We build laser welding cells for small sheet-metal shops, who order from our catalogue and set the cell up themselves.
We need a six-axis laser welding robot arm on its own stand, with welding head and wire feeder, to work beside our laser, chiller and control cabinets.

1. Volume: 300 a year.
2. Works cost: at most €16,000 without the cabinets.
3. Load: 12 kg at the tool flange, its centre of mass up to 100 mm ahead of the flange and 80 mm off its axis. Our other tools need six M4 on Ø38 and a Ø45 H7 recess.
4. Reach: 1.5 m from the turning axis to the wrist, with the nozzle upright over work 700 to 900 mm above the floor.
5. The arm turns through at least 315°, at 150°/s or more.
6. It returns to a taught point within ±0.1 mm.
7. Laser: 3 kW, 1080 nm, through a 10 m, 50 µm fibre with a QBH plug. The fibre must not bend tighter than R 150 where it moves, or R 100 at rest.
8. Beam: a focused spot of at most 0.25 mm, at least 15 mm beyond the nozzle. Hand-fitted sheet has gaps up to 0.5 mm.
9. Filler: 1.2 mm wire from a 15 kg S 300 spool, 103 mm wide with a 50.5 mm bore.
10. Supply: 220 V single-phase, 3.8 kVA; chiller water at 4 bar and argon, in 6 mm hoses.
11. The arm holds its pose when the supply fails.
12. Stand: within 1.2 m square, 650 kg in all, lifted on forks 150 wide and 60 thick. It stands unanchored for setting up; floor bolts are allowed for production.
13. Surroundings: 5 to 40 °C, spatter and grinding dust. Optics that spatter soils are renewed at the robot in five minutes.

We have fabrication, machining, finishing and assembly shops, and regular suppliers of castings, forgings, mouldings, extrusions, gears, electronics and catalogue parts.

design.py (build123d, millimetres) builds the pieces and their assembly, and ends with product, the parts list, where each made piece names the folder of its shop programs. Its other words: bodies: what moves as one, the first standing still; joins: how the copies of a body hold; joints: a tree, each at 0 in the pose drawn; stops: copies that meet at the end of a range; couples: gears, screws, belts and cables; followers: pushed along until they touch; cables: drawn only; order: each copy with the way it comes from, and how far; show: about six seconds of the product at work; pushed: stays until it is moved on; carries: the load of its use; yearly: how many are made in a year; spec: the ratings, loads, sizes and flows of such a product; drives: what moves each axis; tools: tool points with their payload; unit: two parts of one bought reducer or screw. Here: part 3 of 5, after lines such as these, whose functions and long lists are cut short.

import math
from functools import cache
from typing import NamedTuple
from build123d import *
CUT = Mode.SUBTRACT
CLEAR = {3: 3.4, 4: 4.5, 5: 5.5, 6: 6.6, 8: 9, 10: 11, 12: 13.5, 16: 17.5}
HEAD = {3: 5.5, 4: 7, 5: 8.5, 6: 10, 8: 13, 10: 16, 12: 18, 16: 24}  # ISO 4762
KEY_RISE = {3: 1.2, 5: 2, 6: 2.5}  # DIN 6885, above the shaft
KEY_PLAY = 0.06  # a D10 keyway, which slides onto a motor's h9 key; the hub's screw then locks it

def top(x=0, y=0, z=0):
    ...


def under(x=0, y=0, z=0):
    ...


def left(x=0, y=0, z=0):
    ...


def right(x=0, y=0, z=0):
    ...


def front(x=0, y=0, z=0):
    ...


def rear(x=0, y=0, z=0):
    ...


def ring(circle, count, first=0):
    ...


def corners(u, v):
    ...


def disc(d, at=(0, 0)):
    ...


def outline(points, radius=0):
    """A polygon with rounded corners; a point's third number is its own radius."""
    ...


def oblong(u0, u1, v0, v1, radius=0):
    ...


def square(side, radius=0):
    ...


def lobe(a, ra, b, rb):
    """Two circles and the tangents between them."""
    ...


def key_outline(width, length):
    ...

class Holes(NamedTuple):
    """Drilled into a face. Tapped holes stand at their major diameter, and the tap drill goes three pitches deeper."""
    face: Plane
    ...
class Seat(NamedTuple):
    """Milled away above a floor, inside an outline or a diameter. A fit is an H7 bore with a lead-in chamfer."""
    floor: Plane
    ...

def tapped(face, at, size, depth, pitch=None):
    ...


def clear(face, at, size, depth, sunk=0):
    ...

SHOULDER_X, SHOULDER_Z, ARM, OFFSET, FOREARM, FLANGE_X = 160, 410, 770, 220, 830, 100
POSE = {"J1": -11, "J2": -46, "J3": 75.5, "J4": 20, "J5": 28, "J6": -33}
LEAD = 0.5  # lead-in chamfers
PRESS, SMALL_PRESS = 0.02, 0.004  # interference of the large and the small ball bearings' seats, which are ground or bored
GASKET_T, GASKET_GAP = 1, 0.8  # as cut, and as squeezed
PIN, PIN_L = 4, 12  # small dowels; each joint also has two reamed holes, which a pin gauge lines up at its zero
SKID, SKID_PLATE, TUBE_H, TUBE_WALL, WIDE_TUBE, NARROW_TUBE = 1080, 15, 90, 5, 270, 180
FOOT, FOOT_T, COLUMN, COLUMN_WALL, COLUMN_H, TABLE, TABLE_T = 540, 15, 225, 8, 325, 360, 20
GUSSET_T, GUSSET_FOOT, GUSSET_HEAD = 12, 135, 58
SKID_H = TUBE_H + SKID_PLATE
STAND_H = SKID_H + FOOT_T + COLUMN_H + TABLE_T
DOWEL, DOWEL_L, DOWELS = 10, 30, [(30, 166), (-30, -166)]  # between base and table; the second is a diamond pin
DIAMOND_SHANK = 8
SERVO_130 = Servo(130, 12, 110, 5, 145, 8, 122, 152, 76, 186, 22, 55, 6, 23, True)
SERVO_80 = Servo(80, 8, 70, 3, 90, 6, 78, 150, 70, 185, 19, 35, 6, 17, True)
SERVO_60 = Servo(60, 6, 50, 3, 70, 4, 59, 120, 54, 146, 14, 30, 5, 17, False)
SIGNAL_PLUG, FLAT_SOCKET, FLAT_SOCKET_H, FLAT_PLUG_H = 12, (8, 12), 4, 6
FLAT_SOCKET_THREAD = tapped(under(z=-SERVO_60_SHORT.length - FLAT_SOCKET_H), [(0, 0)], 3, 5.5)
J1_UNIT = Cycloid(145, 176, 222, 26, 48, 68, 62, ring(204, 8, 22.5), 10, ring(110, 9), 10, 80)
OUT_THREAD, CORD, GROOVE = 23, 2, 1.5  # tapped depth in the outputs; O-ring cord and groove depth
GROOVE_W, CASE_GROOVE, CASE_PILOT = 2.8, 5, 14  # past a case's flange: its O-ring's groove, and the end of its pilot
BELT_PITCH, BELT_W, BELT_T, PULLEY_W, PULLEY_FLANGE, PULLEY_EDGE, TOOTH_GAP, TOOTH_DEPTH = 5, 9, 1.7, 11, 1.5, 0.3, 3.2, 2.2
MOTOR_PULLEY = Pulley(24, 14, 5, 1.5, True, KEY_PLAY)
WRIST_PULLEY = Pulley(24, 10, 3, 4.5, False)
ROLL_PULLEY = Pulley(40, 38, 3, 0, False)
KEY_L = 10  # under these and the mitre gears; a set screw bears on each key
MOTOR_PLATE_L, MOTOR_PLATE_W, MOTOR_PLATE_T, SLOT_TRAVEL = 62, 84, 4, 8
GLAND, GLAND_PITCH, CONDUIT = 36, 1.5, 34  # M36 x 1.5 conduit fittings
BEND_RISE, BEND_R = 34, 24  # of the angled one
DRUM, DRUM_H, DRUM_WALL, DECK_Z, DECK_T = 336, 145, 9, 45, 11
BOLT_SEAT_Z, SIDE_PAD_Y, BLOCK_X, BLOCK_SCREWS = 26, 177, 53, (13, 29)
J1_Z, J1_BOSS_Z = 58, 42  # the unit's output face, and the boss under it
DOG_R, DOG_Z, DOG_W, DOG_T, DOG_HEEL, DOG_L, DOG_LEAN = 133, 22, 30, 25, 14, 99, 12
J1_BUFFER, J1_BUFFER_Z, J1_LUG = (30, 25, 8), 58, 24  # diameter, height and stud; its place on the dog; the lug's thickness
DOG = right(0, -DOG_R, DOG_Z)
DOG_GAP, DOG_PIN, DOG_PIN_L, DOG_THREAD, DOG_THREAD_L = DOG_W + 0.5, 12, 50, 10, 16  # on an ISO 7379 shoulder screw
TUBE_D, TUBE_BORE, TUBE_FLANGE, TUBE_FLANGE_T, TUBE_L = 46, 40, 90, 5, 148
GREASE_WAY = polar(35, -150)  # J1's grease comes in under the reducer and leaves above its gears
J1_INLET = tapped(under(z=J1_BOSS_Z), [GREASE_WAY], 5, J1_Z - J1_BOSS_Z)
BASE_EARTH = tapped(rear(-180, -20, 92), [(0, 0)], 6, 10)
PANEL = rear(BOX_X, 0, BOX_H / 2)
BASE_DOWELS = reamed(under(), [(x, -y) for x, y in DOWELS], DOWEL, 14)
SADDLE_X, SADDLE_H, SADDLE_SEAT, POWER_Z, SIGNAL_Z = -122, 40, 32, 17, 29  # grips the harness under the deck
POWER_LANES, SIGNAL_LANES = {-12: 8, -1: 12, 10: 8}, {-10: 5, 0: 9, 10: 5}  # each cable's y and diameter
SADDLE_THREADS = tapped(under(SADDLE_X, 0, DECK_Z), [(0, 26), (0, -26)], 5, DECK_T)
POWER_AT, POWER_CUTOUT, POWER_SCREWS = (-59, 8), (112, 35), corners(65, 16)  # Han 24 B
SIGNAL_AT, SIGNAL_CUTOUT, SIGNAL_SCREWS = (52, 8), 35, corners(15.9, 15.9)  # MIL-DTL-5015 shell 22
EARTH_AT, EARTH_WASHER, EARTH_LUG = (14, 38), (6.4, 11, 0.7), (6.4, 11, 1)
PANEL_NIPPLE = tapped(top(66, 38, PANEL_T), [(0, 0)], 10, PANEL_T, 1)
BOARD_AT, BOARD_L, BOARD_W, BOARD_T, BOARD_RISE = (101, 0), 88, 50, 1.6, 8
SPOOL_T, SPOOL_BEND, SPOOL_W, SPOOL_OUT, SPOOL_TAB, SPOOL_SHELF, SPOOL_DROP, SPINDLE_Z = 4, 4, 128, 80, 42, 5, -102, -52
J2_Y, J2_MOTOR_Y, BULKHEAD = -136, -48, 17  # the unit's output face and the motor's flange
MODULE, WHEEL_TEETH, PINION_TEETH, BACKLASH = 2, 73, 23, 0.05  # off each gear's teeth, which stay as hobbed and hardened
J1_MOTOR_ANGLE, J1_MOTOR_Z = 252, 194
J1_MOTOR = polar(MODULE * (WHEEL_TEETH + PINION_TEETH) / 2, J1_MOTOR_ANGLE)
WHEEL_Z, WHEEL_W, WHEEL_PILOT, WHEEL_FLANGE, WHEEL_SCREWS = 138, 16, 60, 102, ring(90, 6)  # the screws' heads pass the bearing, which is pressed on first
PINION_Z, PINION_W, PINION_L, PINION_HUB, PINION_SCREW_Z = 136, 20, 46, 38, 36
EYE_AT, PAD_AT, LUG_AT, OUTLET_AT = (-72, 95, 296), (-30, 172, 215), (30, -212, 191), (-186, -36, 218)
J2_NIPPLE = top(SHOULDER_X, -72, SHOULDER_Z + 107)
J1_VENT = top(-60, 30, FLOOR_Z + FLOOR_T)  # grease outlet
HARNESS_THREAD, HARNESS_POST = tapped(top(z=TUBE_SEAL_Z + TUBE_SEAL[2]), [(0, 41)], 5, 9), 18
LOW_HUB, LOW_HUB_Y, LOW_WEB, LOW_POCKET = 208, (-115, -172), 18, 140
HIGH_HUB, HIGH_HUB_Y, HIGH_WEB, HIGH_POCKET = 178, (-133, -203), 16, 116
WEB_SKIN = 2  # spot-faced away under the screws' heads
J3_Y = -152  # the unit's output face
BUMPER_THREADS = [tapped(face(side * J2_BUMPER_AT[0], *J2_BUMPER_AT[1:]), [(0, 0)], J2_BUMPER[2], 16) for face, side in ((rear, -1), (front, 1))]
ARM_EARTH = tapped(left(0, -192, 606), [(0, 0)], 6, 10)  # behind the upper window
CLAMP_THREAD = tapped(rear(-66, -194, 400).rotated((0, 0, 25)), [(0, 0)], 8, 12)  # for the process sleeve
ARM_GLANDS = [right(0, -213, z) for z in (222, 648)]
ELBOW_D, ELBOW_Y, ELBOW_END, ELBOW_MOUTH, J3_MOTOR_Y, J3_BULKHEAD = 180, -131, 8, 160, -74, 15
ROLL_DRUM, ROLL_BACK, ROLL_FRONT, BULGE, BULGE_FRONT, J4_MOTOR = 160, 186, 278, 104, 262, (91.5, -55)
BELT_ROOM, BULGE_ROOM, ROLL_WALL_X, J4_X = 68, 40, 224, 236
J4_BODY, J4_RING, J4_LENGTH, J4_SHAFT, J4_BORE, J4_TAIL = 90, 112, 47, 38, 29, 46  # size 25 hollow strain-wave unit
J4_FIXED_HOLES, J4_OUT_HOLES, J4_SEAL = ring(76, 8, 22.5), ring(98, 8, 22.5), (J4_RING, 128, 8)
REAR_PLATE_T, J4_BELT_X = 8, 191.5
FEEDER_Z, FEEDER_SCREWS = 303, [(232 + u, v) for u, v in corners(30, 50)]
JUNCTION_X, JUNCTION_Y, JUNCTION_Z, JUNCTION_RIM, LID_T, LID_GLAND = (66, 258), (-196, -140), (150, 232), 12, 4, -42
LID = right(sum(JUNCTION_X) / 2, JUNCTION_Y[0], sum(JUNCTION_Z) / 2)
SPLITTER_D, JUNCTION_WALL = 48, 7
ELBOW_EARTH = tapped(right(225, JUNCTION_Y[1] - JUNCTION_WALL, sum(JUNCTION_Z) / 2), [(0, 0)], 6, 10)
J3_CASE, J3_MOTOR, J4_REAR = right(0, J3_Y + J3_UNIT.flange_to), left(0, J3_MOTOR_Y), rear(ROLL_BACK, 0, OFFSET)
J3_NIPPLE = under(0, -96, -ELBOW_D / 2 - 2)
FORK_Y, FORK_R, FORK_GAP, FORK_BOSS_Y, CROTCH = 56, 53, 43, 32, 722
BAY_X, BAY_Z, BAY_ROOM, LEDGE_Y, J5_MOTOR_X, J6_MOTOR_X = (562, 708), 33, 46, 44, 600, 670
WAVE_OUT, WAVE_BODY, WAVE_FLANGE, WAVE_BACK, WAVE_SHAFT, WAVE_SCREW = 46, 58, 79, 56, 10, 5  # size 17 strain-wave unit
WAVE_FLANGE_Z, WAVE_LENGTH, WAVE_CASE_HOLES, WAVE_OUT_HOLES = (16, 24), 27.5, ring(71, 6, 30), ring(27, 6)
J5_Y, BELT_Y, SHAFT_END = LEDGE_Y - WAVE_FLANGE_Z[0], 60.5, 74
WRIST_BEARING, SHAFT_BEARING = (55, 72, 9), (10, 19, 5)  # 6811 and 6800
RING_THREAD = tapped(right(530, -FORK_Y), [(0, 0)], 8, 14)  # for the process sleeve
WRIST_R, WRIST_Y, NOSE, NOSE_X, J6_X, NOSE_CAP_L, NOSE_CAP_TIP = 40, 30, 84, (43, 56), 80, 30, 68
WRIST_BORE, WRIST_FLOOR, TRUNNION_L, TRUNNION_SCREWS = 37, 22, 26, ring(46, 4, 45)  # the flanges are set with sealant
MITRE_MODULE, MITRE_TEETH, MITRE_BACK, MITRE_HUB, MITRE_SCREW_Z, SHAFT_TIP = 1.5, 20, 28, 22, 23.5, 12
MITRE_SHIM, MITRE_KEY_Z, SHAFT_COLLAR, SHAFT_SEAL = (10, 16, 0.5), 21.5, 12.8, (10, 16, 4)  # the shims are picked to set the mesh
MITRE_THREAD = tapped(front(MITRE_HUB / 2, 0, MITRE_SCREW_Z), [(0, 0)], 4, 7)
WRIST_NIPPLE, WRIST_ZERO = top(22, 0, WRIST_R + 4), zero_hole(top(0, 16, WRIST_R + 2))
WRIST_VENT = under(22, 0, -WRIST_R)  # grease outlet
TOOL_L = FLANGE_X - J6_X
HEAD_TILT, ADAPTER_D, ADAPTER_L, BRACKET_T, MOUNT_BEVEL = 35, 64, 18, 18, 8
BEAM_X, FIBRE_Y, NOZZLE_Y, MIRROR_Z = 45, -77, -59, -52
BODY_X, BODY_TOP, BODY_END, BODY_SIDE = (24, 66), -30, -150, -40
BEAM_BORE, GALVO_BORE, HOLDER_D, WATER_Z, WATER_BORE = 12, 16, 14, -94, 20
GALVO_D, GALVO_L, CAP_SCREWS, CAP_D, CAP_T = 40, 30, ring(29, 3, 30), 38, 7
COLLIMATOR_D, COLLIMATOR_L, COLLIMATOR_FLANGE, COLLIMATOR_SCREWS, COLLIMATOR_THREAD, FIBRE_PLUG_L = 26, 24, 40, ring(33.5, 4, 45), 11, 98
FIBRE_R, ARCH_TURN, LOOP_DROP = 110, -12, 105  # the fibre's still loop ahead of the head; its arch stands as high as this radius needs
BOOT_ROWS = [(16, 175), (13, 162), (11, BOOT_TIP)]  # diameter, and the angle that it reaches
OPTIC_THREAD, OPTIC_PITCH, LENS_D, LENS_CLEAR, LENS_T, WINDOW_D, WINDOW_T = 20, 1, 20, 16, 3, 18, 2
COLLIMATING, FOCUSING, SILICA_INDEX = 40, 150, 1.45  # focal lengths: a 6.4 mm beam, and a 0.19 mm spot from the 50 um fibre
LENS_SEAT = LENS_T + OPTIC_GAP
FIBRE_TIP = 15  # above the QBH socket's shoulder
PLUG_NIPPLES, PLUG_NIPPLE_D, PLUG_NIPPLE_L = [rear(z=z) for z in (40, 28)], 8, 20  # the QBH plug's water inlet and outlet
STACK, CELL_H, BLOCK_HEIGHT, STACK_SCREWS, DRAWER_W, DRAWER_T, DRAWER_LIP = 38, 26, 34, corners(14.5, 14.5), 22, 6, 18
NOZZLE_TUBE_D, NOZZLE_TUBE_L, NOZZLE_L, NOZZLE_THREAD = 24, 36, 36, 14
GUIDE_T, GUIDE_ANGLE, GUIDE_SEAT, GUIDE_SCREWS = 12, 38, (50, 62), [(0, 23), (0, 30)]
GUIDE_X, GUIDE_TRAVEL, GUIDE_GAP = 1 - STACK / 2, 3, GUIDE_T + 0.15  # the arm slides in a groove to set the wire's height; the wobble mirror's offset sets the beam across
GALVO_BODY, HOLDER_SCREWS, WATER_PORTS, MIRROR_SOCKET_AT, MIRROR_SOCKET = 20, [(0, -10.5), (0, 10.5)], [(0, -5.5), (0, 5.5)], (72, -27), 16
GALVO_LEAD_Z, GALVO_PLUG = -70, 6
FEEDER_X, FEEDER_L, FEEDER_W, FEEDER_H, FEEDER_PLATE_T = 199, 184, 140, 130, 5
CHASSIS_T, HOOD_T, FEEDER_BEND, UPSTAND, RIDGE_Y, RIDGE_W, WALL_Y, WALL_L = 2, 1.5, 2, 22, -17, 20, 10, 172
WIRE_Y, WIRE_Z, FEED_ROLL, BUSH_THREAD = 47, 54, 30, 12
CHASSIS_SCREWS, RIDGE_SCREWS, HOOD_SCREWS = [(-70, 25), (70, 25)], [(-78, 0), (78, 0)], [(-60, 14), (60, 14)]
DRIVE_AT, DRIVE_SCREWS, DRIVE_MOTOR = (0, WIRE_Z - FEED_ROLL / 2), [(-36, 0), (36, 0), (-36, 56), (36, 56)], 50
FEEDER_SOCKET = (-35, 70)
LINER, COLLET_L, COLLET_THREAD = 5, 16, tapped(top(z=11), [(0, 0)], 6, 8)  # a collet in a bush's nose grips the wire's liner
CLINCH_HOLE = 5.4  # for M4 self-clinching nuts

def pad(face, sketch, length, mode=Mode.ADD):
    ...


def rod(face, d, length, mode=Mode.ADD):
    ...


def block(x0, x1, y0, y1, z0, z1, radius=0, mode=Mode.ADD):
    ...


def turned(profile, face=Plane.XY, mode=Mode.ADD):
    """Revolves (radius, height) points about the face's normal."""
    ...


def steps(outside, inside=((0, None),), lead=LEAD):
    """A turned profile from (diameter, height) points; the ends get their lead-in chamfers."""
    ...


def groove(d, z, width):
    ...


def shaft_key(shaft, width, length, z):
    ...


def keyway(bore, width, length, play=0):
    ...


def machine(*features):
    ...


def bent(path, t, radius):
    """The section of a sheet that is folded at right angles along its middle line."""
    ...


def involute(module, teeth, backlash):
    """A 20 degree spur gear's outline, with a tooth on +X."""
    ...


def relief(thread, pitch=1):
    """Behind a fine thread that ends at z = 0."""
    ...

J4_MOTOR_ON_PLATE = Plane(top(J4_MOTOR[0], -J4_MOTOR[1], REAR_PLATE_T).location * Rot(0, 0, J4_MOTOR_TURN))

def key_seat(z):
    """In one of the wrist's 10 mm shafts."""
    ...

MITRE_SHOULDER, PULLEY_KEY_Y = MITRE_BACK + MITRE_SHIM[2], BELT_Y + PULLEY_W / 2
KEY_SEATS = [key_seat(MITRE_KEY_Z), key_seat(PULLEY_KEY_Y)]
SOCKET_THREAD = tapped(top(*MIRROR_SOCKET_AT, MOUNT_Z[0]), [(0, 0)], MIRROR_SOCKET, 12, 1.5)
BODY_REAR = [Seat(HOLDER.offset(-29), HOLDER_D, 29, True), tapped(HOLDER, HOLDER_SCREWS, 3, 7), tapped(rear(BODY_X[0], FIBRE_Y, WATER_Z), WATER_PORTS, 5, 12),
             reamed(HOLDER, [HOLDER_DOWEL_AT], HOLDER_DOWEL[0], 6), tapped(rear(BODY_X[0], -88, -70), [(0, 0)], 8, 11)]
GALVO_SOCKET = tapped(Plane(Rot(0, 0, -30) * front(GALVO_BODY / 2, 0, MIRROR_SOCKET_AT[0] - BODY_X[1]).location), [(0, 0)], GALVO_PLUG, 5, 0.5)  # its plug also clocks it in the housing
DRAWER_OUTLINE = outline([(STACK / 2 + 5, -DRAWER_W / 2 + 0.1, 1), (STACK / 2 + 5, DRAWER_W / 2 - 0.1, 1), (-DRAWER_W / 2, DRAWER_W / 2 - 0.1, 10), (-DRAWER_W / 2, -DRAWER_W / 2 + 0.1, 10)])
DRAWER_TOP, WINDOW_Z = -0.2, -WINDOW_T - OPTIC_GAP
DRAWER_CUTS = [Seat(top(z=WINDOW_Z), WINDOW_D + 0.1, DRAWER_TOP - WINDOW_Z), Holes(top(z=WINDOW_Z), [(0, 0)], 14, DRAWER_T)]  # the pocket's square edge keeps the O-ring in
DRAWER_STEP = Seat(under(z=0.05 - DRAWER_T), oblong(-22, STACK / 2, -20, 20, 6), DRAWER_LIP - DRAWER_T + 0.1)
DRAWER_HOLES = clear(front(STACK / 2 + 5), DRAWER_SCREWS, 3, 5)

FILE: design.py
def make_window_drawer():
    with BuildPart() as part:
        pad(top(z=DRAWER_TOP), DRAWER_OUTLINE, -DRAWER_LIP - DRAWER_TOP)
        machine(*DRAWER_CUTS, DRAWER_STEP, DRAWER_HOLES)
    return part.part


NOZZLE_TUBE_PROFILE = steps([(OPTIC_THREAD, -9), (OPTIC_THREAD, 0), (NOZZLE_TUBE_D, 0), (NOZZLE_TUBE_D, 12), (19, 24), (19, NOZZLE_TUBE_L)],
                            [(13, -9), (13, NOZZLE_TUBE_L - 10), (NOZZLE_THREAD, NOZZLE_TUBE_L - 10), (NOZZLE_THREAD, NOZZLE_TUBE_L)])
NOZZLE_PROFILE = steps([(NOZZLE_THREAD, -8), (NOZZLE_THREAD, 0), (19, 0), (19, 14), (11, NOZZLE_L - 1), (11, NOZZLE_L)], [(6, -8), (6, NOZZLE_L)])


def make_nozzle_tube():
    with BuildPart() as part:
        turned(NOZZLE_TUBE_PROFILE)
        groove(*relief(OPTIC_THREAD))
    return part.part


def make_nozzle():
    with BuildPart() as part:
        turned(NOZZLE_PROFILE)
        groove(*relief(NOZZLE_THREAD))
    return part.part


def lens_thickness(focal):
    r = (SILICA_INDEX - 1) * focal
    return LENS_T + r - math.sqrt(r ** 2 - LENS_CLEAR ** 2 / 4)


def back_focus(focal):
    """From a lens's flat face."""
    return focal - lens_thickness(focal) / SILICA_INDEX


FOCUS_SHIM = (OPTIC_THREAD, 28, round(LENS_SEAT + back_focus(COLLIMATING) - COLLIMATOR_L - FIBRE_TIP, 1))  # puts the fibre's tip in the focus; 0.1 more lifts the spot 1.4
FOCUS_Z = CELL_H - LENS_SEAT - back_focus(FOCUSING) - WINDOW_T * (1 - 1 / SILICA_INDEX)  # from the window block's top; 20 beyond the nozzle
WIRE = Plane((0, 0, FOCUS_Z), Vector(0, 0, 1).rotate(Axis.Y, GUIDE_ANGLE), Vector(-1, 0, 0).rotate(Axis.Y, GUIDE_ANGLE))
GUIDE_EYE = [(p.X, p.Z) for p in (WIRE.from_local_coords(p) for p in ((8, 0, GUIDE_SEAT[1]), (-8, 0, GUIDE_SEAT[1]), (-8, 0, GUIDE_SEAT[0]), (10, 0, GUIDE_SEAT[0])))]
GUIDE_OUTLINE = outline([(GUIDE_X, -17.5), (GUIDE_X - 8, -17.5), (GUIDE_X - 8, -40, 8), *GUIDE_EYE, (GUIDE_X, -46, 8)])
GUIDE_SLOT = Seat(front(GUIDE_X - 8.3, 0, -(GUIDE_SCREWS[0][1] + GUIDE_SCREWS[1][1]) / 2), key_outline(CLEAR[3], GUIDE_SCREWS[1][1] - GUIDE_SCREWS[0][1] + GUIDE_TRAVEL + 3), 8.3)
GUIDE_THREAD = tapped(WIRE.offset(GUIDE_SEAT[1]), [(0, 0)], 6, GUIDE_SEAT[1] - GUIDE_SEAT[0])


def make_guide_arm():
    """Holds the filler wire's guide behind the nozzle"""
    with BuildPart() as part:
        pad(right(0, GUIDE_T / 2), GUIDE_OUTLINE, GUIDE_T)
        machine(GUIDE_SLOT, GUIDE_THREAD)
    return part.part


# ---------------------------------------------------------------- Wire feeder
FEEDER_BOLTS = [(x - FEEDER_X, y) for x, y in FEEDER_SCREWS]
FEEDER_PLATE_THREADS = tapped(top(z=FEEDER_PLATE_T), CHASSIS_SCREWS, 4, FEEDER_PLATE_T)
INNER_Y, INNER_Z = FEEDER_W / 2 - HOOD_T, FEEDER_H - HOOD_T  # inside the hoods
END_PATH = [(u * (FEEDER_L - CHASSIS_T) / 2, z) for u, z in ((-1, INNER_Z), (-1, CHASSIS_T / 2), (1, CHASSIS_T / 2), (1, INNER_Z))]
SIDE_PATH = [(u * (INNER_Y - CHASSIS_T / 2), z) for u, z in ((-1, UPSTAND), (-1, CHASSIS_T / 2), (1, CHASSIS_T / 2), (1, UPSTAND))]
FLOOR_Y, UPSTAND_L, END_RELIEF, END_GAP, END_CORNER = INNER_Y - CHASSIS_T - FEEDER_BEND - 1, 160, 8, 0.3, 3
END_OUTLINE = [(-FLOOR_Y, -1), (FLOOR_Y, -1), (FLOOR_Y, END_RELIEF), (INNER_Y - END_GAP, END_RELIEF), (INNER_Y - END_GAP, INNER_Z - END_GAP, END_CORNER),
               (END_GAP - INNER_Y, INNER_Z - END_GAP, END_CORNER), (END_GAP - INNER_Y, END_RELIEF), (-FLOOR_Y, END_RELIEF)]
HOOD_NUTS = [Holes(right(0, -INNER_Y), HOOD_SCREWS, CLINCH_HOLE, CHASSIS_T), Holes(left(0, INNER_Y), [(x, -z) for x, z in HOOD_SCREWS], CLINCH_HOLE, CHASSIS_T)]
CHASSIS_HOLES = [clear(top(z=CHASSIS_T), FEEDER_BOLTS, 6, CHASSIS_T), clear(top(z=CHASSIS_T), CHASSIS_SCREWS, 4, CHASSIS_T),
                 Holes(front(FEEDER_L / 2), [(WIRE_Y, WIRE_Z)], BUSH_THREAD + 0.4, CHASSIS_T), Holes(front(CHASSIS_T - FEEDER_L / 2), [(WIRE_Y, WIRE_Z), FEEDER_SOCKET], BUSH_THREAD + 0.4, CHASSIS_T)]


def make_feeder_plate():
    with BuildPart() as part:
        pad(top(), outline(corners(FEEDER_L / 2 + 6, FEEDER_W / 2 + 4), 5), FEEDER_PLATE_T)
        machine(clear(top(z=FEEDER_PLATE_T), FEEDER_BOLTS, 6, FEEDER_PLATE_T), FEEDER_PLATE_THREADS)
    return part.part


def make_feeder_chassis():
    with BuildPart() as part:
        pad(right(0, INNER_Y), bent(END_PATH, CHASSIS_T, FEEDER_BEND), 2 * INNER_Y)
        pad(front(-FEEDER_L), outline(END_OUTLINE), 2 * FEEDER_L, Mode.INTERSECT)
        pad(front(-UPSTAND_L / 2), bent(SIDE_PATH, CHASSIS_T, FEEDER_BEND), UPSTAND_L)
        machine(*CHASSIS_HOLES, *HOOD_NUTS)
    return part.part


WALL_PATH = [(36, 1.5 * CHASSIS_T), (WALL_Y - CHASSIS_T / 2, 1.5 * CHASSIS_T), (WALL_Y - CHASSIS_T / 2, INNER_Z - CHASSIS_T / 2), (RIDGE_Y - 14, INNER_Z - CHASSIS_T / 2)]
WALL_HOLES = [clear(top(z=2 * CHASSIS_T), CHASSIS_SCREWS, 4, CHASSIS_T), Holes(right(0, WALL_Y - CHASSIS_T), [DRIVE_AT], DRIVE_MOTOR + 2, CHASSIS_T),
              clear(right(0, WALL_Y - CHASSIS_T, DRIVE_AT[1]), DRIVE_SCREWS, 5, CHASSIS_T)]
RIDGE_NUTS = Holes(top(0, RIDGE_Y, INNER_Z), RIDGE_SCREWS, CLINCH_HOLE, CHASSIS_T)


def make_feeder_wall():
    with BuildPart() as part:
        pad(front(-WALL_L / 2), bent(WALL_PATH, CHASSIS_T, FEEDER_BEND), WALL_L)
        machine(*WALL_HOLES, RIDGE_NUTS)
    return part.part


def hood_path(side):
    return [(RIDGE_Y + side * 3, FEEDER_H - HOOD_T / 2), (side * (FEEDER_W - HOOD_T) / 2, FEEDER_H - HOOD_T / 2), (side * (FEEDER_W - HOOD_T) / 2, 1)]


def hood_holes(side):
    return clear(right(0, side * (FEEDER_W - HOOD_T) / 2 - HOOD_T / 2), HOOD_SCREWS, 4, HOOD_T)


def hood(side):
    with BuildPart() as part:
        pad(front(-FEEDER_L / 2), bent(hood_path(side), HOOD_T, FEEDER_BEND), FEEDER_L)
        machine(hood_holes(side))
    return part.part


def make_left_hood():
    return hood(1)


def make_right_hood():
    return hood(-1)


def make_ridge_strip():
    with BuildPart() as part:
        pad(top(), outline(corners(FEEDER_L / 2 - 2, RIDGE_W / 2), 2), CHASSIS_T)
        machine(clear(top(z=CHASSIS_T), RIDGE_SCREWS, 4, CHASSIS_T))
    return part.part


BUSH_PROFILE = steps([(9, -30), (9, -12), (BUSH_THREAD, -10.5), (BUSH_THREAD, 0), (26, 0), (26, 3), (16, 3), (16, 6), (11, 10), (11, 11)], [(4, -30), (4, 11)])


@cache
def make_wire_bush():
    with BuildPart() as part:
        turned(BUSH_PROFILE)
        groove(*relief(BUSH_THREAD))
        machine(COLLET_THREAD)
    return part.part


# ---------------------------------------------------------------- Bought parts
def hexagon(flats):
    return outline(ring(flats / math.cos(math.radians(30)), 6))


def face_groove(bore, z=0, way=1):
    turned([(bore / 2, z), (bore / 2 + GROOVE_W, z), (bore / 2 + GROOVE_W, z + way * GROOVE), (bore / 2, z + way * GROOVE)], mode=CUT)


def plain(profile):
    with BuildPart() as part:
        turned(profile)
    return part.part


@cache
def make_screw(size):
    """ISO 4762, as in "M4x12"."""
    d, length = map(int, size[1:].split("x"))
    with BuildPart() as part:
        turned([(0, -length), (d / 2 - 0.1 * d, -length), (d / 2, 0.1 * d - length), (d / 2, 0), (HEAD[d] / 2, 0), (HEAD[d] / 2, 0.9 * d), (HEAD[d] / 2 - 0.1 * d, d), (0, d)])
        pad(top(z=0.45 * d), hexagon(0.8 * d), d, CUT)
    return part.part


@cache
def make_set_screw(d, length):
    with BuildPart() as part:
        turned([(0, -length), (0.38 * d, -length), (d / 2, 0.12 * d - length), (d / 2, 0), (0, 0)])
        pad(top(), hexagon(d / 2), -d / 2, CUT)
    return part.part


@cache
def make_ring(bore, d, width):
    return plain([(bore / 2, 0), (d / 2, 0), (d / 2, width), (bore / 2, width)])


@cache
def make_o_ring(bore, cord=CORD):
    with BuildPart() as part:
        Torus((bore + cord) / 2, cord / 2)
    return part.part


def make_lip_seal(bore, d, width):
    r, s, t = bore / 2, d / 2, min(2, (d - bore) / 7)
    return plain([(r + 0.75 * t, 0), (s, 0), (s, width), (s - t, width), (s - t, t), (r + 1.5 * t, t), (r + 1.25 * t, width - t / 2), (r - t / 10, width - 0.75 * t), (r - t / 10, width - 1.25 * t), (r + t / 2, t)])


def make_inner_ring(bore, d, width):
    return make_ring(bore, bore + 0.32 * (d - bore), width)


def make_outer_ring(bore, d, width):
    return make_ring(bore + 0.38 * (d - bore), d, width)


def servo_rooms(s):
    """Diameter, back and front of the rooms for rotor, brake and encoder."""
    brake = s.body - 0.25 * s.body
    return (0.5 * s.frame, 6 - brake, -s.plate - 10), (0.8 * s.frame, 4 - s.body, -brake), (s.cap - 12, 4 - s.length, -s.body - 2)


def servo_sockets(s):
    """Where the power and the encoder plug sit, looking along their cables."""
    power = top(s.frame / 2 + 15, 0, 30 - s.body) if s.flange > 100 else front(s.frame / 2 + 4, 0, 18 - s.body)
    return power, front(s.cap / 2 + 4, 0, -(s.body + s.length) / 2)


@cache
def make_servo(s):
    across, corner = s.frame / 2, (s.circle - HEAD[s.screw] - 2) / math.sqrt(2) - s.frame / 2
    frame = [(a * across, b * corner)[::turn] for a, b, turn in ((1, -1, 1), (1, 1, 1), (1, 1, -1), (1, -1, -1), (-1, 1, 1), (-1, -1, 1), (-1, -1, -1), (-1, 1, -1))]
    power, encoder = servo_sockets(s)
    with BuildPart() as part:
        pad(top(), square(s.flange, s.flange / 7), -s.plate)
        rod(top(), s.pilot - 0.03, s.spigot)
        pad(top(), outline(frame, 4), -0.22 * s.body)
        pad(top(), outline([(0.96 * u, 0.96 * v) for u, v in frame], 0.2 * s.frame), -s.body)
        pad(top(z=-s.body), outline(frame, 4), 0.28 * s.body)
        turned([(0, -s.length), (s.cap / 2, -s.length, 5), (s.cap / 2 + 1, -s.body), (0, -s.body)])
        for at in ring(s.cap - 14, 4, 45):
            rod(top(*at, -s.length), 6, 2, CUT)
        if s.flange > 100:
            block(across - 2, across + 26, -12, 12, 8 - s.body, 30 - s.body, 6)
            for at in ring(s.frame - 20, 4, 45):
                rod(under(*at, -s.body), 9, 4)
        if s.plug:
            rod(power, s.plug, 8)
            rod(encoder, SIGNAL_PLUG, 8)
            rod(power, 20, -8)
            rod(encoder, 18, -8)
        else:
            pad(under(z=-s.length), outline(corners(*FLAT_SOCKET), 2), FLAT_SOCKET_H)
            machine(FLAT_SOCKET_THREAD)
        for d, z0, z1 in servo_rooms(s):
            rod(top(z=z0), d, z1 - z0, CUT)
        rod(top(z=6 - s.length), s.shaft + 0.1, s.length + 10, CUT)
        machine(clear(under(z=-s.plate), ring(s.circle, 4, 45), s.screw, s.plate))
        if s.wet:
            face_groove(s.pilot + 3, way=-1)
    return part.part


@cache
def make_rotor(s):
    d, z0, z1 = servo_rooms(s)[0]
    with BuildPart() as part:
        turned(steps([(s.shaft, 8 - s.length), (s.shaft, z0 + 0.2), (d - 1, z0 + 0.2), (d - 1, z1 - 0.2), (s.shaft, z1 - 0.2), (s.shaft, s.spigot + 1), (s.shaft - 0.02, s.spigot + 1), (s.shaft - 0.02, s.reach)]))
        shaft_key(s.shaft, s.key, s.reach - 16, (s.reach + 12) / 2)
        if s.wet:
            machine(tapped(top(z=s.reach), [(0, 0)], 6, 20))
    return part.part


@cache
def make_brake(s):
    d, z0, z1 = servo_rooms(s)[1]
    return plain([(r, z) for r, z in steps([(d, z0), (d, z1 - 9), (d - 8, z1 - 9), (d - 8, z1 - 5), (d, z1 - 5), (d, z1)], [(s.shaft + 1, z0), (s.shaft + 1, z1)], 0)])


@cache
def make_encoder(s):
    d, z0, z1 = servo_rooms(s)[2]
    return plain(steps([(d, z0), (d, z0 + 2), (d - 8, z0 + 2), (d - 8, z1)], [(s.shaft + 0.4, z0), (s.shaft + 0.4, z1)], 0))


@cache
def make_plug(thread):
    d, length = thread + 3, 2 * thread + 4
    return plain(steps([(d, 0), (d, 0.4 * length), (d - 3, 0.4 * length), (d - 3, 0.8 * length), (0.55 * d, 0.85 * length), (0.55 * d, length)], [(thread, 0), (thread, 9), (0, 9), (0, length)]))


@cache
def make_wrist_plug():
    u, v = FLAT_SOCKET
    with BuildPart() as part:
        block(-u - 4, u + 4, -v - 2, v + 2, 1 - FLAT_SOCKET_H, FLAT_PLUG_H, 3)
        pad(top(), outline(corners(u + 0.1, v + 0.1), 2), -FLAT_SOCKET_H, CUT)
        machine(clear(top(z=FLAT_PLUG_H), [(0, 0)], 3, FLAT_PLUG_H))
    return part.part


def race(r, u):
    """The two rows of the main bearing, as ribs on the carrier."""
    return [(r + rise, z + dz) for z in (0.3 * u.length, 0.75 * u.length) for rise, dz in ((0, -4), (3.5, 0), (0, 4))]


def make_cycloid_output(u, hollow=False):
    bore = [(u.bore / 2, u.length - 1), *race(u.bore / 2, u)[:2:-1], (u.bore / 2, 28), (TUBE_D / 2 + 1, 28), (TUBE_D / 2 + 1, 0)] if hollow else [(u.bore / 2, u.length - 1), (u.bore / 2, 0)]
    with BuildPart() as part:
        turned([(u.face / 2 - LEAD, 0), (u.face / 2 - 0.02, LEAD), *race(u.face / 2 - 0.02, u), (u.face / 2 - 0.02, u.length - 1), *bore])
        face_groove(u.seal)
        machine(tapped(under(), u.out_holes, u.out_screw, OUT_THREAD))
        if hollow:
            machine(Holes(under(), [GREASE_WAY], 5, u.length))
    return part.part


def make_cycloid_case(u):
    body, pilot = u.body - 0.12, u.flange_to + CASE_PILOT
    with BuildPart() as part:
        turned(steps([(body, 4), (body, u.flange_from), (u.flange, u.flange_from), (u.flange, u.flange_to), (body, u.flange_to), (body, pilot), (body - 3, pilot), (body - 3, u.length)],
                     [(u.face + 0.1, 4), *[(2 * r, z) for r, z in race(u.face / 2 + 0.05, u)], (u.face + 0.1, u.length)]))
        groove(u.body - 2 * GROOVE, u.flange_to + CASE_GROOVE, GROOVE_W)
        machine(clear(under(z=u.flange_from), u.case_holes, u.case_screw, u.flange_to - u.flange_from))
    return part.part


SLEEVE_TOP = WHEEL_Z - J1_Z


def make_j1_sleeve():
    with BuildPart() as part:
        turned(steps([(J1_UNIT.bore - 0.1, 28.1), *[(2 * r, z) for r, z in race(J1_UNIT.bore / 2 - 0.05, J1_UNIT)[3:]], (J1_UNIT.bore - 0.1, J1_UNIT.length + 1), (WHEEL_FLANGE, J1_UNIT.length + 1), (WHEEL_FLANGE, SLEEVE_TOP), (WHEEL_PILOT - 0.05, SLEEVE_TOP), (WHEEL_PILOT - 0.05, SLEEVE_TOP + 4)],
                     [(TUBE_D + 3, 28.1), (TUBE_D + 3, SLEEVE_TOP + 4)]))
        machine(tapped(top(z=SLEEVE_TOP), WHEEL_SCREWS, 5, 11))
    return part.part


INPUT_WEB = 18  # under the input gear's centre screw


def make_input_gear(s, u):
    """Keyed on the motor's shaft, and drawn onto it by a centre screw."""
    with BuildPart() as part:
        turned(steps([(u.bore - 1, s.spigot + 5), (u.bore - 1, s.reach + 6), (18, s.reach + 6), (18, s.reach + INPUT_WEB)], [(s.shaft, s.spigot + 5), (s.shaft, s.reach), (CLEAR[6], s.reach), (CLEAR[6], s.reach + INPUT_WEB)]))
        pad(top(z=s.reach + 6), involute(1.5, 15, 0.1) - disc(12), INPUT_WEB - 7)
        keyway(s.shaft, s.key, s.reach, KEY_PLAY)
    return part.part

def make_j4_case():
    with BuildPart() as part:
        turned(steps([(J4_BODY - 0.03, 0), (J4_BODY - 0.03, 26), (70, 26), (70, 30), (76, 33), (70, 36), (70, 40)], [(J4_SHAFT + 0.1, 0), (J4_SHAFT + 0.1, 9.9), (56, 9.9), (56, 22.1), (J4_SHAFT + 0.1, 22.1), (J4_SHAFT + 0.1, 40)]))
        machine(tapped(under(), J4_FIXED_HOLES, 5, 12))
    return part.part


def make_j4_output():
    with BuildPart() as part:
        turned(steps([(J4_RING - 0.03, 26.5), (J4_RING - 0.03, J4_LENGTH)], [(70.1, 26.5), (70.1, 30), (76.1, 33), (70.1, 36), (70.1, 40.5), (J4_BORE, 40.5), (J4_BORE, J4_LENGTH)]))
        machine(tapped(top(z=J4_LENGTH), J4_OUT_HOLES, 5, 12))
    return part.part


def make_j4_wave_generator():
    with BuildPart() as part:
        turned(steps([(J4_SHAFT - 0.02, -J4_TAIL), (J4_SHAFT - 0.02, 10), (55, 10), (55, 22), (J4_SHAFT, 22), (J4_SHAFT, 40)], [(J4_BORE, -J4_TAIL), (J4_BORE, 40)]))
        shaft_key(J4_SHAFT, ROLL_PULLEY.key, KEY_L, J4_BELT_X + PULLEY_W / 2 - J4_X)
    return part.part


@cache
def make_wave_case():
    z0, z1 = WAVE_FLANGE_Z
    with BuildPart() as part:
        turned(steps([(WAVE_BODY - 0.03, 3), (WAVE_BODY - 0.03, z0), (WAVE_FLANGE, z0), (WAVE_FLANGE, z1), (WAVE_BACK - 0.03, z1), (WAVE_BACK - 0.03, WAVE_LENGTH)],
                     [(WAVE_OUT + 0.1, 3), (WAVE_OUT + 0.1, 6), (WAVE_OUT + 6.1, 9), (WAVE_OUT + 0.1, 12), (WAVE_OUT + 0.1, 22.1), (WAVE_SHAFT + 0.1, 22.1), (WAVE_SHAFT + 0.1, WAVE_LENGTH)]))
        machine(clear(top(z=z1), WAVE_CASE_HOLES, 4, z1 - z0))
    return part.part


WAVE_THREADS = tapped(under(), WAVE_OUT_HOLES, WAVE_SCREW, 11.5)


@cache
def make_wave_output():
    with BuildPart() as part:
        turned(steps([(WAVE_OUT - 0.03, 0), (WAVE_OUT - 0.03, 6), (WAVE_OUT + 6, 9), (WAVE_OUT - 0.03, 12), (WAVE_OUT - 0.03, 15.9)]))
        machine(WAVE_THREADS)
    return part.part


def make_wave_generator(end, key_z, shoulder=0):
    with BuildPart() as part:
        turned(steps([(WAVE_OUT - 2, 16), (WAVE_OUT - 2, 22), (WAVE_SHAFT - 0.02, 22), (WAVE_SHAFT - 0.02, end)]))
        machine(key_seat(key_z))
        if shoulder:
            rod(top(z=shoulder), SHAFT_COLLAR, WAVE_LENGTH + 1 - shoulder)
    return part.part


@cache
def make_mitre_gear():
    """About the apex of its pitch cone."""
    m, heel = MITRE_MODULE, MITRE_MODULE * MITRE_TEETH / math.sqrt(2)
    toe = heel - 4 * m
    flank = [(-1.4, 0.93), (-0.5, 0.84), (0, 0.69), (0.5, 0.5), (0.95, 0.28)]  # height and half width, in modules

    def spot(cone, height):
        return (cone + height * m * cone / heel) / math.sqrt(2), (cone - height * m * cone / heel) / math.sqrt(2)

    def section(cone):
        points = [(spot(cone, h)[0], side * w * m * cone / heel, spot(cone, h)[1]) for side in (1, -1) for h, w in flank[::side]]
        return Wire.make_polygon(points)

    tooth = Solid.make_loft([section(toe + 0.05), section(heel - 0.05)], True)
    with BuildPart() as part:
        turned([(WAVE_SHAFT / 2, SHAFT_TIP + 0.5), spot(toe, -2.6), spot(toe, -1.25), spot(heel, -1.25), spot(heel, -3.4), (MITRE_HUB / 2, MITRE_BACK), (WAVE_SHAFT / 2, MITRE_BACK)])
        add([tooth.rotate(Axis.Z, 360 * k / MITRE_TEETH) for k in range(MITRE_TEETH)])
        keyway(WAVE_SHAFT, WRIST_PULLEY.key, MITRE_BACK)
        machine(MITRE_THREAD)
    return part.part


def make_belt(small, large, centres):
    with BuildPart() as part:
        pad(top(), lobe((0, 0), large.d / 2 + BELT_T, (centres, 0), small.d / 2 + BELT_T), BELT_W)
        pad(top(), lobe((0, 0), large.d / 2, (centres, 0), small.d / 2), BELT_W, CUT)
    return part.part


@cache
def make_conduit_fitting():
    with BuildPart() as part:
        turned(steps([(GLAND, -10), (GLAND, 0), (43, 0), (43, 22), (40, 26)], [(29, -10), (29, 12), (CONDUIT + 0.4, 12), (CONDUIT + 0.4, 26)]))
        pad(top(), hexagon(44) - disc(32), 8)
    return part.part


def make_angled_fitting():
    with BuildPart() as part:
        turned([(14.5, -10), (GLAND / 2, -10), (GLAND / 2, 0), (20, 0), (20, BEND_RISE - BEND_R), (14.5, BEND_RISE - BEND_R)])
        pad(top(), hexagon(44) - disc(32), 8)
        revolve(top(z=BEND_RISE - BEND_R) * (disc(40) - disc(29)), Axis((0, -BEND_R, BEND_RISE - BEND_R), (1, 0, 0)), 90)
        turned(steps([(43, 0), (43, 22), (40, 26)], [(29, 0), (29, 12), (CONDUIT + 0.4, 12), (CONDUIT + 0.4, 26)], 0), right(0, -BEND_R, BEND_RISE))
    return part.part


def make_splitter():
    """Its neck sits in the junction box's back wall."""
    d = SPLITTER_D
    return plain(steps([(d - 2, -4), (d + 2, -1), (d + 2, 0), (d, 0), (d, JUNCTION_WALL), (d + 6, JUNCTION_WALL), (d + 6, JUNCTION_WALL + 4), (d - 6, JUNCTION_WALL + 6), (d - 18, 32)]))


def make_harness_clamp():
    at = HARNESS_THREAD.at[0]
    with BuildPart() as part:
        pad(top(z=HARNESS_POST - 7), lobe((0, 0), TUBE_D / 2, at, 7) - disc(TUBE_BORE - 2), 7)
        rod(top(*at), 14, HARNESS_POST)
        machine(clear(top(z=HARNESS_POST), [at], 5, HARNESS_POST))
    return part.part


def make_harness_saddle():
    """Hangs from z = 0."""
    with BuildPart() as part:
        pad(under(), outline(corners(10, 34), 3), SADDLE_H)
        for lanes, z in ((POWER_LANES, POWER_Z), (SIGNAL_LANES, SIGNAL_Z)):
            for y, d in lanes.items():
                rod(front(-10, y, z - DECK_Z), d, 20, CUT)
        machine(clear(under(z=-SADDLE_SEAT), SADDLE_THREADS.at, 5, SADDLE_SEAT, SADDLE_H - SADDLE_SEAT))
    return part.part


@cache
def make_dowel(d=PIN, length=PIN_L):
    return plain(steps([(d, 0), (d, length)], lead=d / 10))


def make_dog_screw():
    with BuildPart() as part:
        turned(steps([(DOG_THREAD, -DOG_THREAD_L), (DOG_THREAD, 0), (DOG_PIN - 0.04, 0), (DOG_PIN - 0.04, DOG_PIN_L), (18, DOG_PIN_L), (18, DOG_PIN_L + 9)], lead=1))
        pad(top(z=DOG_PIN_L + 4), hexagon(6), 5, CUT)
    return part.part


def make_diamond_pin():
    """Its head is relieved along X, toward the round dowel."""
    with BuildPart() as part:
        turned(steps([(DIAMOND_SHANK + PRESS, 4), (DIAMOND_SHANK + PRESS, TABLE_T), (DOWEL - 0.01, TABLE_T), (DOWEL - 0.01, TABLE_T + BASE_DOWELS.depth - 1)], lead=1))
        pad(top(z=TABLE_T), disc(2 * DOWEL) - outline([(3.5, 0), (0, 7.5), (-3.5, 0), (0, -7.5)]), DOWEL_L, CUT)
    return part.part


@cache
def make_key():
    with BuildPart() as part:
        pad(top(), key_outline(WRIST_PULLEY.key - 0.02, KEY_L - 0.2), WRIST_PULLEY.key)
    return part.part


@cache
def make_buffer(d, height, stud):
    return plain([(0, -stud), (stud / 2, -stud), (stud / 2, 0), (d / 2, 0), (d / 2, height, 2), (0, height)])


@cache
def make_clinch_nut():
    return plain(steps([(CLINCH_HOLE, -0.9), (CLINCH_HOLE, 0), (7.9, 0), (7.9, 2)], [(4, -0.9), (4, 2)], 0))


@cache
def make_earth_lug():
    bore, d, t = EARTH_LUG
    with BuildPart() as part:
        pad(top(), lobe((0, 0), d / 2, (0, 12), 2) - disc(bore), t)
        turned([(1.2, 0), (2.8, 0), (2.8, 12), (1.2, 12)], left(0, 10, 2.8))
    return part.part


def make_earth_nut():
    with BuildPart() as part:
        pad(top(), hexagon(10) - disc(6), 5.2)
    return part.part


def make_lock_nut():
    with BuildPart() as part:
        pad(top(), hexagon(44) - disc(GLAND), 5)
    return part.part


def make_conduit_clamp():
    with BuildPart() as part:
        rod(front(-10, 0, -28), CONDUIT + 8, 20)
        rod(top(), 16, -10)
        rod(front(-10, 0, -28), CONDUIT + 0.4, 20, CUT)
        machine(tapped(top(), [(0, 0)], 6, 7.6))
    return part.part


def make_eyebolt():
    """DIN 580 M12."""
    with BuildPart() as part:
        turned([(0, -20), (5, -20), (6, -19), (6, 0), (15, 0), (15, 4), (8, 11), (0, 11)])
        with Locations(front(z=27)):
            Torus(21, 5)
    return part.part


@cache
def make_grease_nipple():
    with BuildPart() as part:
        turned([(0, -5), (3, -5), (3, 3), (2.2, 5), (3.2, 8, 1.5), (2, 10), (0, 10)])
        pad(top(), hexagon(8), 3)
    return part.part


def make_panel_nipple():
    with BuildPart() as part:
        turned([(0, -8), (3, -8), (3, -16), (4.3, -16), (4.3, -6), (5, -6), (5, 0), (4, 5), (4, 16), (2.2, 18), (3.2, 21, 1.5), (2, 23), (0, 23)])
        pad(top(), hexagon(13), 5)
    return part.part


def make_power_connector():
    with BuildPart() as part:
        pad(top(), outline(corners(71, 22), 4), 4)
        pad(top(), outline(corners(POWER_CUTOUT[0] / 2 - 1, POWER_CUTOUT[1] / 2 - 1), 3), -16)
        pad(top(), outline(corners(60, 21), 5), 28)
        loft([top(z=28) * outline(corners(60.5, 22), 5), top(z=84) * outline(corners(52, 20), 9)])
        for u in (-36, 36):  # locking levers
            pad(front(u - 7, 0, 26), outline(corners(25, 12), 4), 14)
        turned([(0, 84), (17, 84), (17, 104, 5), (0, 104)])
        machine(clear(top(z=4), POWER_SCREWS, 4, 4))
    return part.part


def make_signal_connector():
    with BuildPart() as part:
        pad(top(), square(41.3, 4), 3)
        turned([(0, -14), (16, -14), (16, 12), (18, 12), (18, 32), (15, 34), (15, 56), (10, 62), (10, 72), (0, 72)])
        machine(clear(top(z=3), SIGNAL_SCREWS, 3, 3))
    return part.part


@cache
def make_standoff():
    with BuildPart() as part:
        pad(top(), hexagon(5.5), BOARD_RISE)
        rod(top(), 3, -4)
        machine(tapped(top(z=BOARD_RISE), [(0, 0)], 3, 5.5))
    return part.part


@cache
def make_thin_nut():
    """ISO 4035 M12 x 1."""
    with BuildPart() as part:
        pad(top(), hexagon(18) - disc(BUSH_THREAD), 6)
    return part.part


def make_panel_socket():
    return plain(steps([(BUSH_THREAD, -12), (BUSH_THREAD, 0), (18, 0), (18, 3), (15, 3), (15, 30), (9, 34), (9, 38)]))


def make_wire_drive():
    """About its roll's axis, standing on the feeder's wall."""
    line, gap = WIRE_Y - WALL_Y, FEED_ROLL + 0.7
    with BuildPart() as part:
        pad(top(), oblong(-45, 45, -64, 20, 6), 26)
        turned([(0, 0), (DRIVE_MOTOR / 2, 0), (DRIVE_MOTOR / 2, -64, 4), (0, -64)])
        rod(top(0, -gap, 26), 10, 6)
        rod(top(0, -gap, line - 6), FEED_ROLL, 12)  # pressure roll
        pad(top(z=26), oblong(-38, 38, -58, -48, 3), 18)  # pressure arm
        rod(right(30, -58, 35), 16, 22)  # pressure knob
        for x in (-44, 20):
            block(x, x + 24, -FEED_ROLL / 2 - 6, -FEED_ROLL / 2 + 6, 26, line + 6, 2)
        rod(front(-50, -FEED_ROLL / 2, line), 3, 30, CUT)
        rod(front(20, -FEED_ROLL / 2, line), 3, 30, CUT)
        turned([(0, 3.9), (9, 3.9), (9, 12.1), (4.05, 12.1), (4.05, 26), (0, 26)], mode=CUT)
        machine(tapped(under(), DRIVE_SCREWS, 5, 10))
    return part.part


def make_feed_roll():
    line = WIRE_Y - WALL_Y
    return plain([(0, 4), (8.5, 4), (8.5, 12), (4, 12), (4, line - 6), (FEED_ROLL / 2, line - 6), (FEED_ROLL / 2, line - 0.7), (FEED_ROLL / 2 - 0.7, line), (FEED_ROLL / 2, line + 0.7), (FEED_ROLL / 2, line + 6), (0, line + 6)])


def make_fibre_socket():
    """QBH, with the fibre's water-cooled plug locked in it."""
    with BuildPart() as part:
        turned(steps([(OPTIC_THREAD, -8), (OPTIC_THREAD, 0), (31, 0), (31, 5), (28, 5), (28, 9), (19, 9), (19, 46), (17, 46), (17, FIBRE_PLUG_L)], [(9, -8), (9, FIBRE_TIP), (0, FIBRE_TIP), (0, FIBRE_PLUG_L)]))
        for face in PLUG_NIPPLES:
            rod(face, PLUG_NIPPLE_D, PLUG_NIPPLE_L)
    return part.part


def make_fibre_boot():
    """Rubber over a steel coil; it follows the arch, and keeps the fibre from kinking at the plug."""
    with BuildPart() as part:
        for d, angle in BOOT_ROWS:
            revolve(disc(d), Axis((FIBRE_R, 0, 0), (0, 1, 0)), 180 - angle)
    return part.part


def make_lens(focal):
    """Plano-convex, with a flat land for its O-ring."""
    r = (SILICA_INDEX - 1) * focal
    crown, land = (0, lens_thickness(focal)), (LENS_CLEAR / 2, LENS_T)
    with BuildPart() as part:
        with BuildSketch(Plane.XZ):
            with BuildLine():
                Polyline(crown, (0, 0), (LENS_D / 2, 0), (LENS_D / 2, LENS_T), land)
                RadiusArc(land, crown, -r)
            make_face()
        revolve(axis=Axis.Z)
    return part.part


def make_disc(d, t):
    return plain([(0, 0), (d / 2, 0), (d / 2, t), (0, t)])


def make_fold_mirror():
    with BuildPart() as part:
        pad(top(), square(12), 2)
    return part.part


def make_galvo():
    reach = BODY_X[1] - BEAM_X
    with BuildPart() as part:
        turned([(0, 6 - reach), (2, 6 - reach), (2, -8), (GALVO_BORE / 2 - 0.03, -8), (GALVO_BORE / 2 - 0.03, 0), (GALVO_BODY / 2, 0), (GALVO_BODY / 2, GALVO_L), (0, GALVO_L)])
        pad(Plane((0, 0, -reach - 7), (1, -1, 0), (0, 0, 1)), oblong(-6.5, 6.5, -1.5, 0), 14)
        machine(GALVO_SOCKET)
    return part.part


def make_galvo_plug():
    return plain(steps([(GALVO_PLUG, -4), (GALVO_PLUG, 0), (7, 0), (7, 14), (5, 16)], lead=0.3))


def make_mirror_socket():
    return plain(steps([(MIRROR_SOCKET, -8), (MIRROR_SOCKET, 0), (19, 0), (19, 3), (SIGNAL_PLUG, 3), (SIGNAL_PLUG, 11)]))


def make_liner_collet():
    with BuildPart() as part:
        turned(steps([(6, -6), (6, 0), (8, 0), (8, COLLET_L)], [(2, -6), (2, 3), (LINER, 3), (LINER, COLLET_L)], 0.3))
        for z, height in ((0, 4), (7, COLLET_L - 8)):
            pad(top(z=z), hexagon(10) - disc(7), height)
    return part.part


def make_sleeve_holder(middle, bore):
    """A hinged ring on a straight or angled post with an M8 stud, whose lock nut sets the way it points."""
    x, y, z = middle.origin
    with BuildPart() as part:
        turned([(0, -9), (4, -9), (4, 0), (6, 0), (6, z), (0, z)])
        pad(top(), hexagon(13), 8)
        if x or y:
            pad(top(z=z - 5), lobe((0, 0), 5, (x, y), 5), 10)
        rod(middle.offset(-10), bore + 12, 20)
        rod(middle.offset(-10), bore, 20, CUT)
    return part.part


@cache
def make_hose_fitting():
    with BuildPart() as part:
        turned(steps([(5, -4), (5, 0), (8.6, 0), (8.6, 15)], [(2.5, -4), (2.5, 5), (6, 5), (6, 15)]))
        pad(top(), hexagon(9) - disc(7), 4)
    return part.part


def make_wire_guide():
    return plain(steps([(3, 12 - GUIDE_SEAT[1]), (3, 14 - GUIDE_SEAT[1]), (4.8, 22 - GUIDE_SEAT[1]), (4.8, -13), (6, -12), (6, 0), (9, 0), (9, 6), (11, 6), (11, 14)],
                       [(1.6, 12 - GUIDE_SEAT[1]), (1.6, 4), (LINER, 4), (LINER, 14)], 0.2))


def make_clamp_knob():
    return plain(steps([(5, -60), (5, 0), (11, 0), (11, 5), (22, 5), (22, 12)]))


# ---------------------------------------------------------------- Places
def on(link, face=Plane.XY, turn=0):
    return link * face.location * Rot(0, 0, turn)


FLOOR = Location()
BASE = Pos(0, 0, STAND_H) * Rot(0, 0, -90)
WAIST = BASE * Rot(0, 0, POSE["J1"])
UPPER = WAIST * Pos(SHOULDER_X, 0, SHOULDER_Z) * Rot(0, POSE["J2"], 0)
ELBOW = UPPER * Pos(0, 0, ARM) * Rot(0, POSE["J3"], 0)
FORE = ELBOW * Pos(0, 0, OFFSET) * Rot(POSE["J4"], 0, 0)
WRIST = FORE * Pos(FOREARM, 0, 0) * Rot(0, POSE["J5"], 0)
TOOL = WRIST * Pos(FLANGE_X, 0, 0) * Rot(POSE["J6"], 0, 0)
LASER = TOOL * Rot(0, HEAD_TILT - 90, 0)
FEEDER = ELBOW * Pos(FEEDER_X, 0, FEEDER_Z + FEEDER_PLATE_T)

WIDE_AT, NARROW_AT = [on(FLOOR, left(s * (SKID - WIDE_TUBE) / 2, -SKID / 2, TUBE_H / 2)) for s in (-1, 1)], [on(FLOOR, left(s * NARROW_TUBE, -SKID / 2, TUBE_H / 2)) for s in (-1, 0, 1)]
GUSSET_AT = [on(Rot(0, 0, angle), right(COLUMN / 2, GUSSET_T / 2, SKID_H + FOOT_T)) for angle in (0, 90, 180, 270)]
WASHER = (13, 24, 2.5)
PANEL_AT, SPOOL_AT = on(BASE, PANEL), BASE * Pos(0, -SIDE_PAD_Y)
BOARD_PLACE = on(PANEL_AT, under(*BOARD_AT, -BOARD_RISE), 90)
LUG_PLACE, LID_AT = on(WAIST, right(*LUG_AT)), on(ELBOW, LID.offset(GASKET_GAP))
SPINDLE_AT, SADDLE_AT = on(SPOOL_AT, right(0, -SPOOL_OUT, SPINDLE_Z)), BASE * Pos(SADDLE_X, 0, DECK_Z)
FITTING_AT, ANGLED_AT = [on(WAIST, right(*OUTLET_AT)), on(UPPER, ARM_GLANDS[1]), LID_AT * Pos(LID_GLAND, 0, LID_T)], on(UPPER, ARM_GLANDS[0])
EARTH_PLACES = [on(PANEL_AT, under(*EARTH_AT)), on(ELBOW, ELBOW_EARTH.face, 90), on(BASE, BASE_EARTH.face, 90), on(UPPER, ARM_EARTH.face)]
EARTH_STACK = Pos(0, 0, EARTH_WASHER[2] + EARTH_LUG[2])
EARTH_LUG_AT = [*(place * Pos(0, 0, EARTH_WASHER[2]) for place in EARTH_PLACES), on(EARTH_PLACES[0] * EARTH_STACK, turn=90)]
DOG_AT = on(BASE, DOG, DOG_LEAN)
J1_BUFFER_AT = [on(DOG_AT, face(side * DOG_T / 2, J1_BUFFER_Z)) for face, side in ((rear, -1), (front, 1))]
J2_BUMPER_PLACES = [on(UPPER, thread.face) for thread in BUMPER_THREADS]
PANEL_NIPPLE_AT, J1_INLET_AT = on(PANEL_AT, PANEL_NIPPLE.face), on(BASE, J1_INLET.face) * Pos(*GREASE_WAY)
SLEEVE_CLAMP_AT, SLEEVE_GUIDE_AT, RELIEF_AT = on(UPPER, CLAMP_THREAD.face, -90), on(FORE, RING_THREAD.face, -40), on(LASER, BODY_REAR[4].face)
NIPPLE_AT = [on(WAIST, J2_NIPPLE), on(ELBOW, J3_NIPPLE), on(WRIST, WRIST_NIPPLE)]
GREASE_AT = [on(UPPER, right(0, J2_Y - LOW_WEB - WEB_SKIN)), on(UPPER, right(0, J3_Y - HIGH_WEB - WEB_SKIN, ARM)), on(WAIST, J1_VENT), on(WRIST, WRIST_VENT)]

# Reducers: the case's place, and the output's
J1_AT, J1_OUT = on(WAIST, top(z=J1_Z)), on(BASE, top(z=J1_Z))
J2_AT, J2_OUT = on(WAIST, left(SHOULDER_X, J2_Y, SHOULDER_Z)), on(UPPER, left(0, J2_Y))
J3_AT, J3_OUT = on(ELBOW, left(0, J3_Y)), on(UPPER, left(0, J3_Y, ARM))
J4_AT, J4_OUT = on(ELBOW, front(J4_X, 0, OFFSET)), on(FORE, front(J4_X))
J5_AT, J5_OUT = on(FORE, left(FOREARM, J5_Y)), on(WRIST, left(0, J5_Y))
J6_AT, J6_OUT = on(WRIST, rear(J6_X)), on(TOOL, rear(-TOOL_L))
WHEEL_AT = on(WAIST, top(z=WHEEL_Z), J1_MOTOR_ANGLE)
PINION_TURN = J1_MOTOR_ANGLE + 180 + 180 / PINION_TEETH
PINION_AT = on(WAIST, top(*J1_MOTOR, PINION_Z), PINION_TURN)
NOSE_CAP_AT = on(J6_AT, under(z=WAVE_FLANGE_Z[0]))
FLANGE_AT, SEAT_AT = on(TOOL, front(-TOOL_L)), on(WRIST, right(0, -WRIST_Y))
MITRE_AT = [on(WRIST, right(), 180 / MITRE_TEETH), on(WRIST, front())]
SHAFT_BEARING_AT = [SEAT_AT, SEAT_AT * Pos(0, 0, TRUNNION_L - SHAFT_BEARING[2])]
SHAFT_KEY_AT = [*(on(MITRE_AT[0], seat.floor) for seat in KEY_SEATS), on(MITRE_AT[1], KEY_SEATS[0].floor), on(J5_AT, key_seat(PULLEY_KEY_Y - J5_Y).floor)]

# Motors: the flange's face, with the shaft along Z
REAR_PLATE_AT = on(ELBOW, J4_REAR)
PLATE_AT = [on(REAR_PLATE_AT, J4_MOTOR_ON_PLATE), on(FORE, left(J5_MOTOR_X, LEDGE_Y)), on(FORE, right(J6_MOTOR_X, -LEDGE_Y))]
SERVO = {"J1": on(WAIST, under(*J1_MOTOR, J1_MOTOR_Z), -90), "J2": on(WAIST, right(SHOULDER_X, J2_MOTOR_Y, SHOULDER_Z), -90), "J3": on(ELBOW, right(0, J3_MOTOR_Y), 90),
         "J4": on(PLATE_AT[0], under(z=MOTOR_PLATE_T), 180), "J5": PLATE_AT[1], "J6": PLATE_AT[2]}
MAIN_AT, WRIST_MOTOR_AT = [SERVO["J1"], SERVO["J2"]], [SERVO["J5"], SERVO["J6"]]
MAIN_ROTOR_AT = [on(WAIST, under(*J1_MOTOR, J1_MOTOR_Z), -PINION_TURN), SERVO["J2"]]
POWER_PLUG_AT = [on(place, servo_sockets(SERVO_130)[0]) for place in MAIN_AT]
SMALL_PLUG_AT = [on(SERVO["J3"], servo_sockets(SERVO_80)[0]), on(SERVO["J4"], servo_sockets(SERVO_60)[0])]
SIGNAL_PLUG_AT = [*(on(place, servo_sockets(s)[1]) for place, s in zip(SERVO.values(), (SERVO_130, SERVO_130, SERVO_80, SERVO_60))), on(LASER, SOCKET_THREAD.face.offset(3))]
WRIST_PLUG_AT = [on(place, FLAT_SOCKET_THREAD.face) for place in WRIST_MOTOR_AT]

# Belt drives
J4_WAVE_AT = J4_AT * Rot(0, 0, 90)
ROLL_PULLEY_AT = J4_WAVE_AT * Pos(0, 0, J4_BELT_X - J4_X)
MOTOR_PULLEY_AT = [SERVO["J4"] * Pos(0, 0, J4_BELT_X - ROLL_BACK + REAR_PLATE_T + MOTOR_PLATE_T - MOTOR_PULLEY.rim), *(place * Pos(0, 0, BELT_Y - LEDGE_Y - MOTOR_PULLEY.rim) for place in WRIST_MOTOR_AT)]
WRIST_PULLEY_AT = [J5_AT * Pos(0, 0, FORK_Y - J5_Y), MITRE_AT[0] * Pos(0, 0, FORK_Y)]
PULLEY_SCREW_AT = [on(place, front(p.bore / 2 + KEY_RISE[p.key] + 6, 0, p.rim + PULLEY_W / 2)) for p, places in ((ROLL_PULLEY, [ROLL_PULLEY_AT]), (MOTOR_PULLEY, MOTOR_PULLEY_AT), (WRIST_PULLEY, WRIST_PULLEY_AT)) for place in places]

MITRE_SCREW_AT = [on(place, front(WAVE_SHAFT / 2 + KEY_RISE[WRIST_PULLEY.key] + 5, 0, MITRE_SCREW_Z)) for place in MITRE_AT]
PINION_SCREW_AT = on(PINION_AT, front(SERVO_130.shaft / 2 + KEY_RISE[SERVO_130.key] + 6, 0, PINION_SCREW_Z))
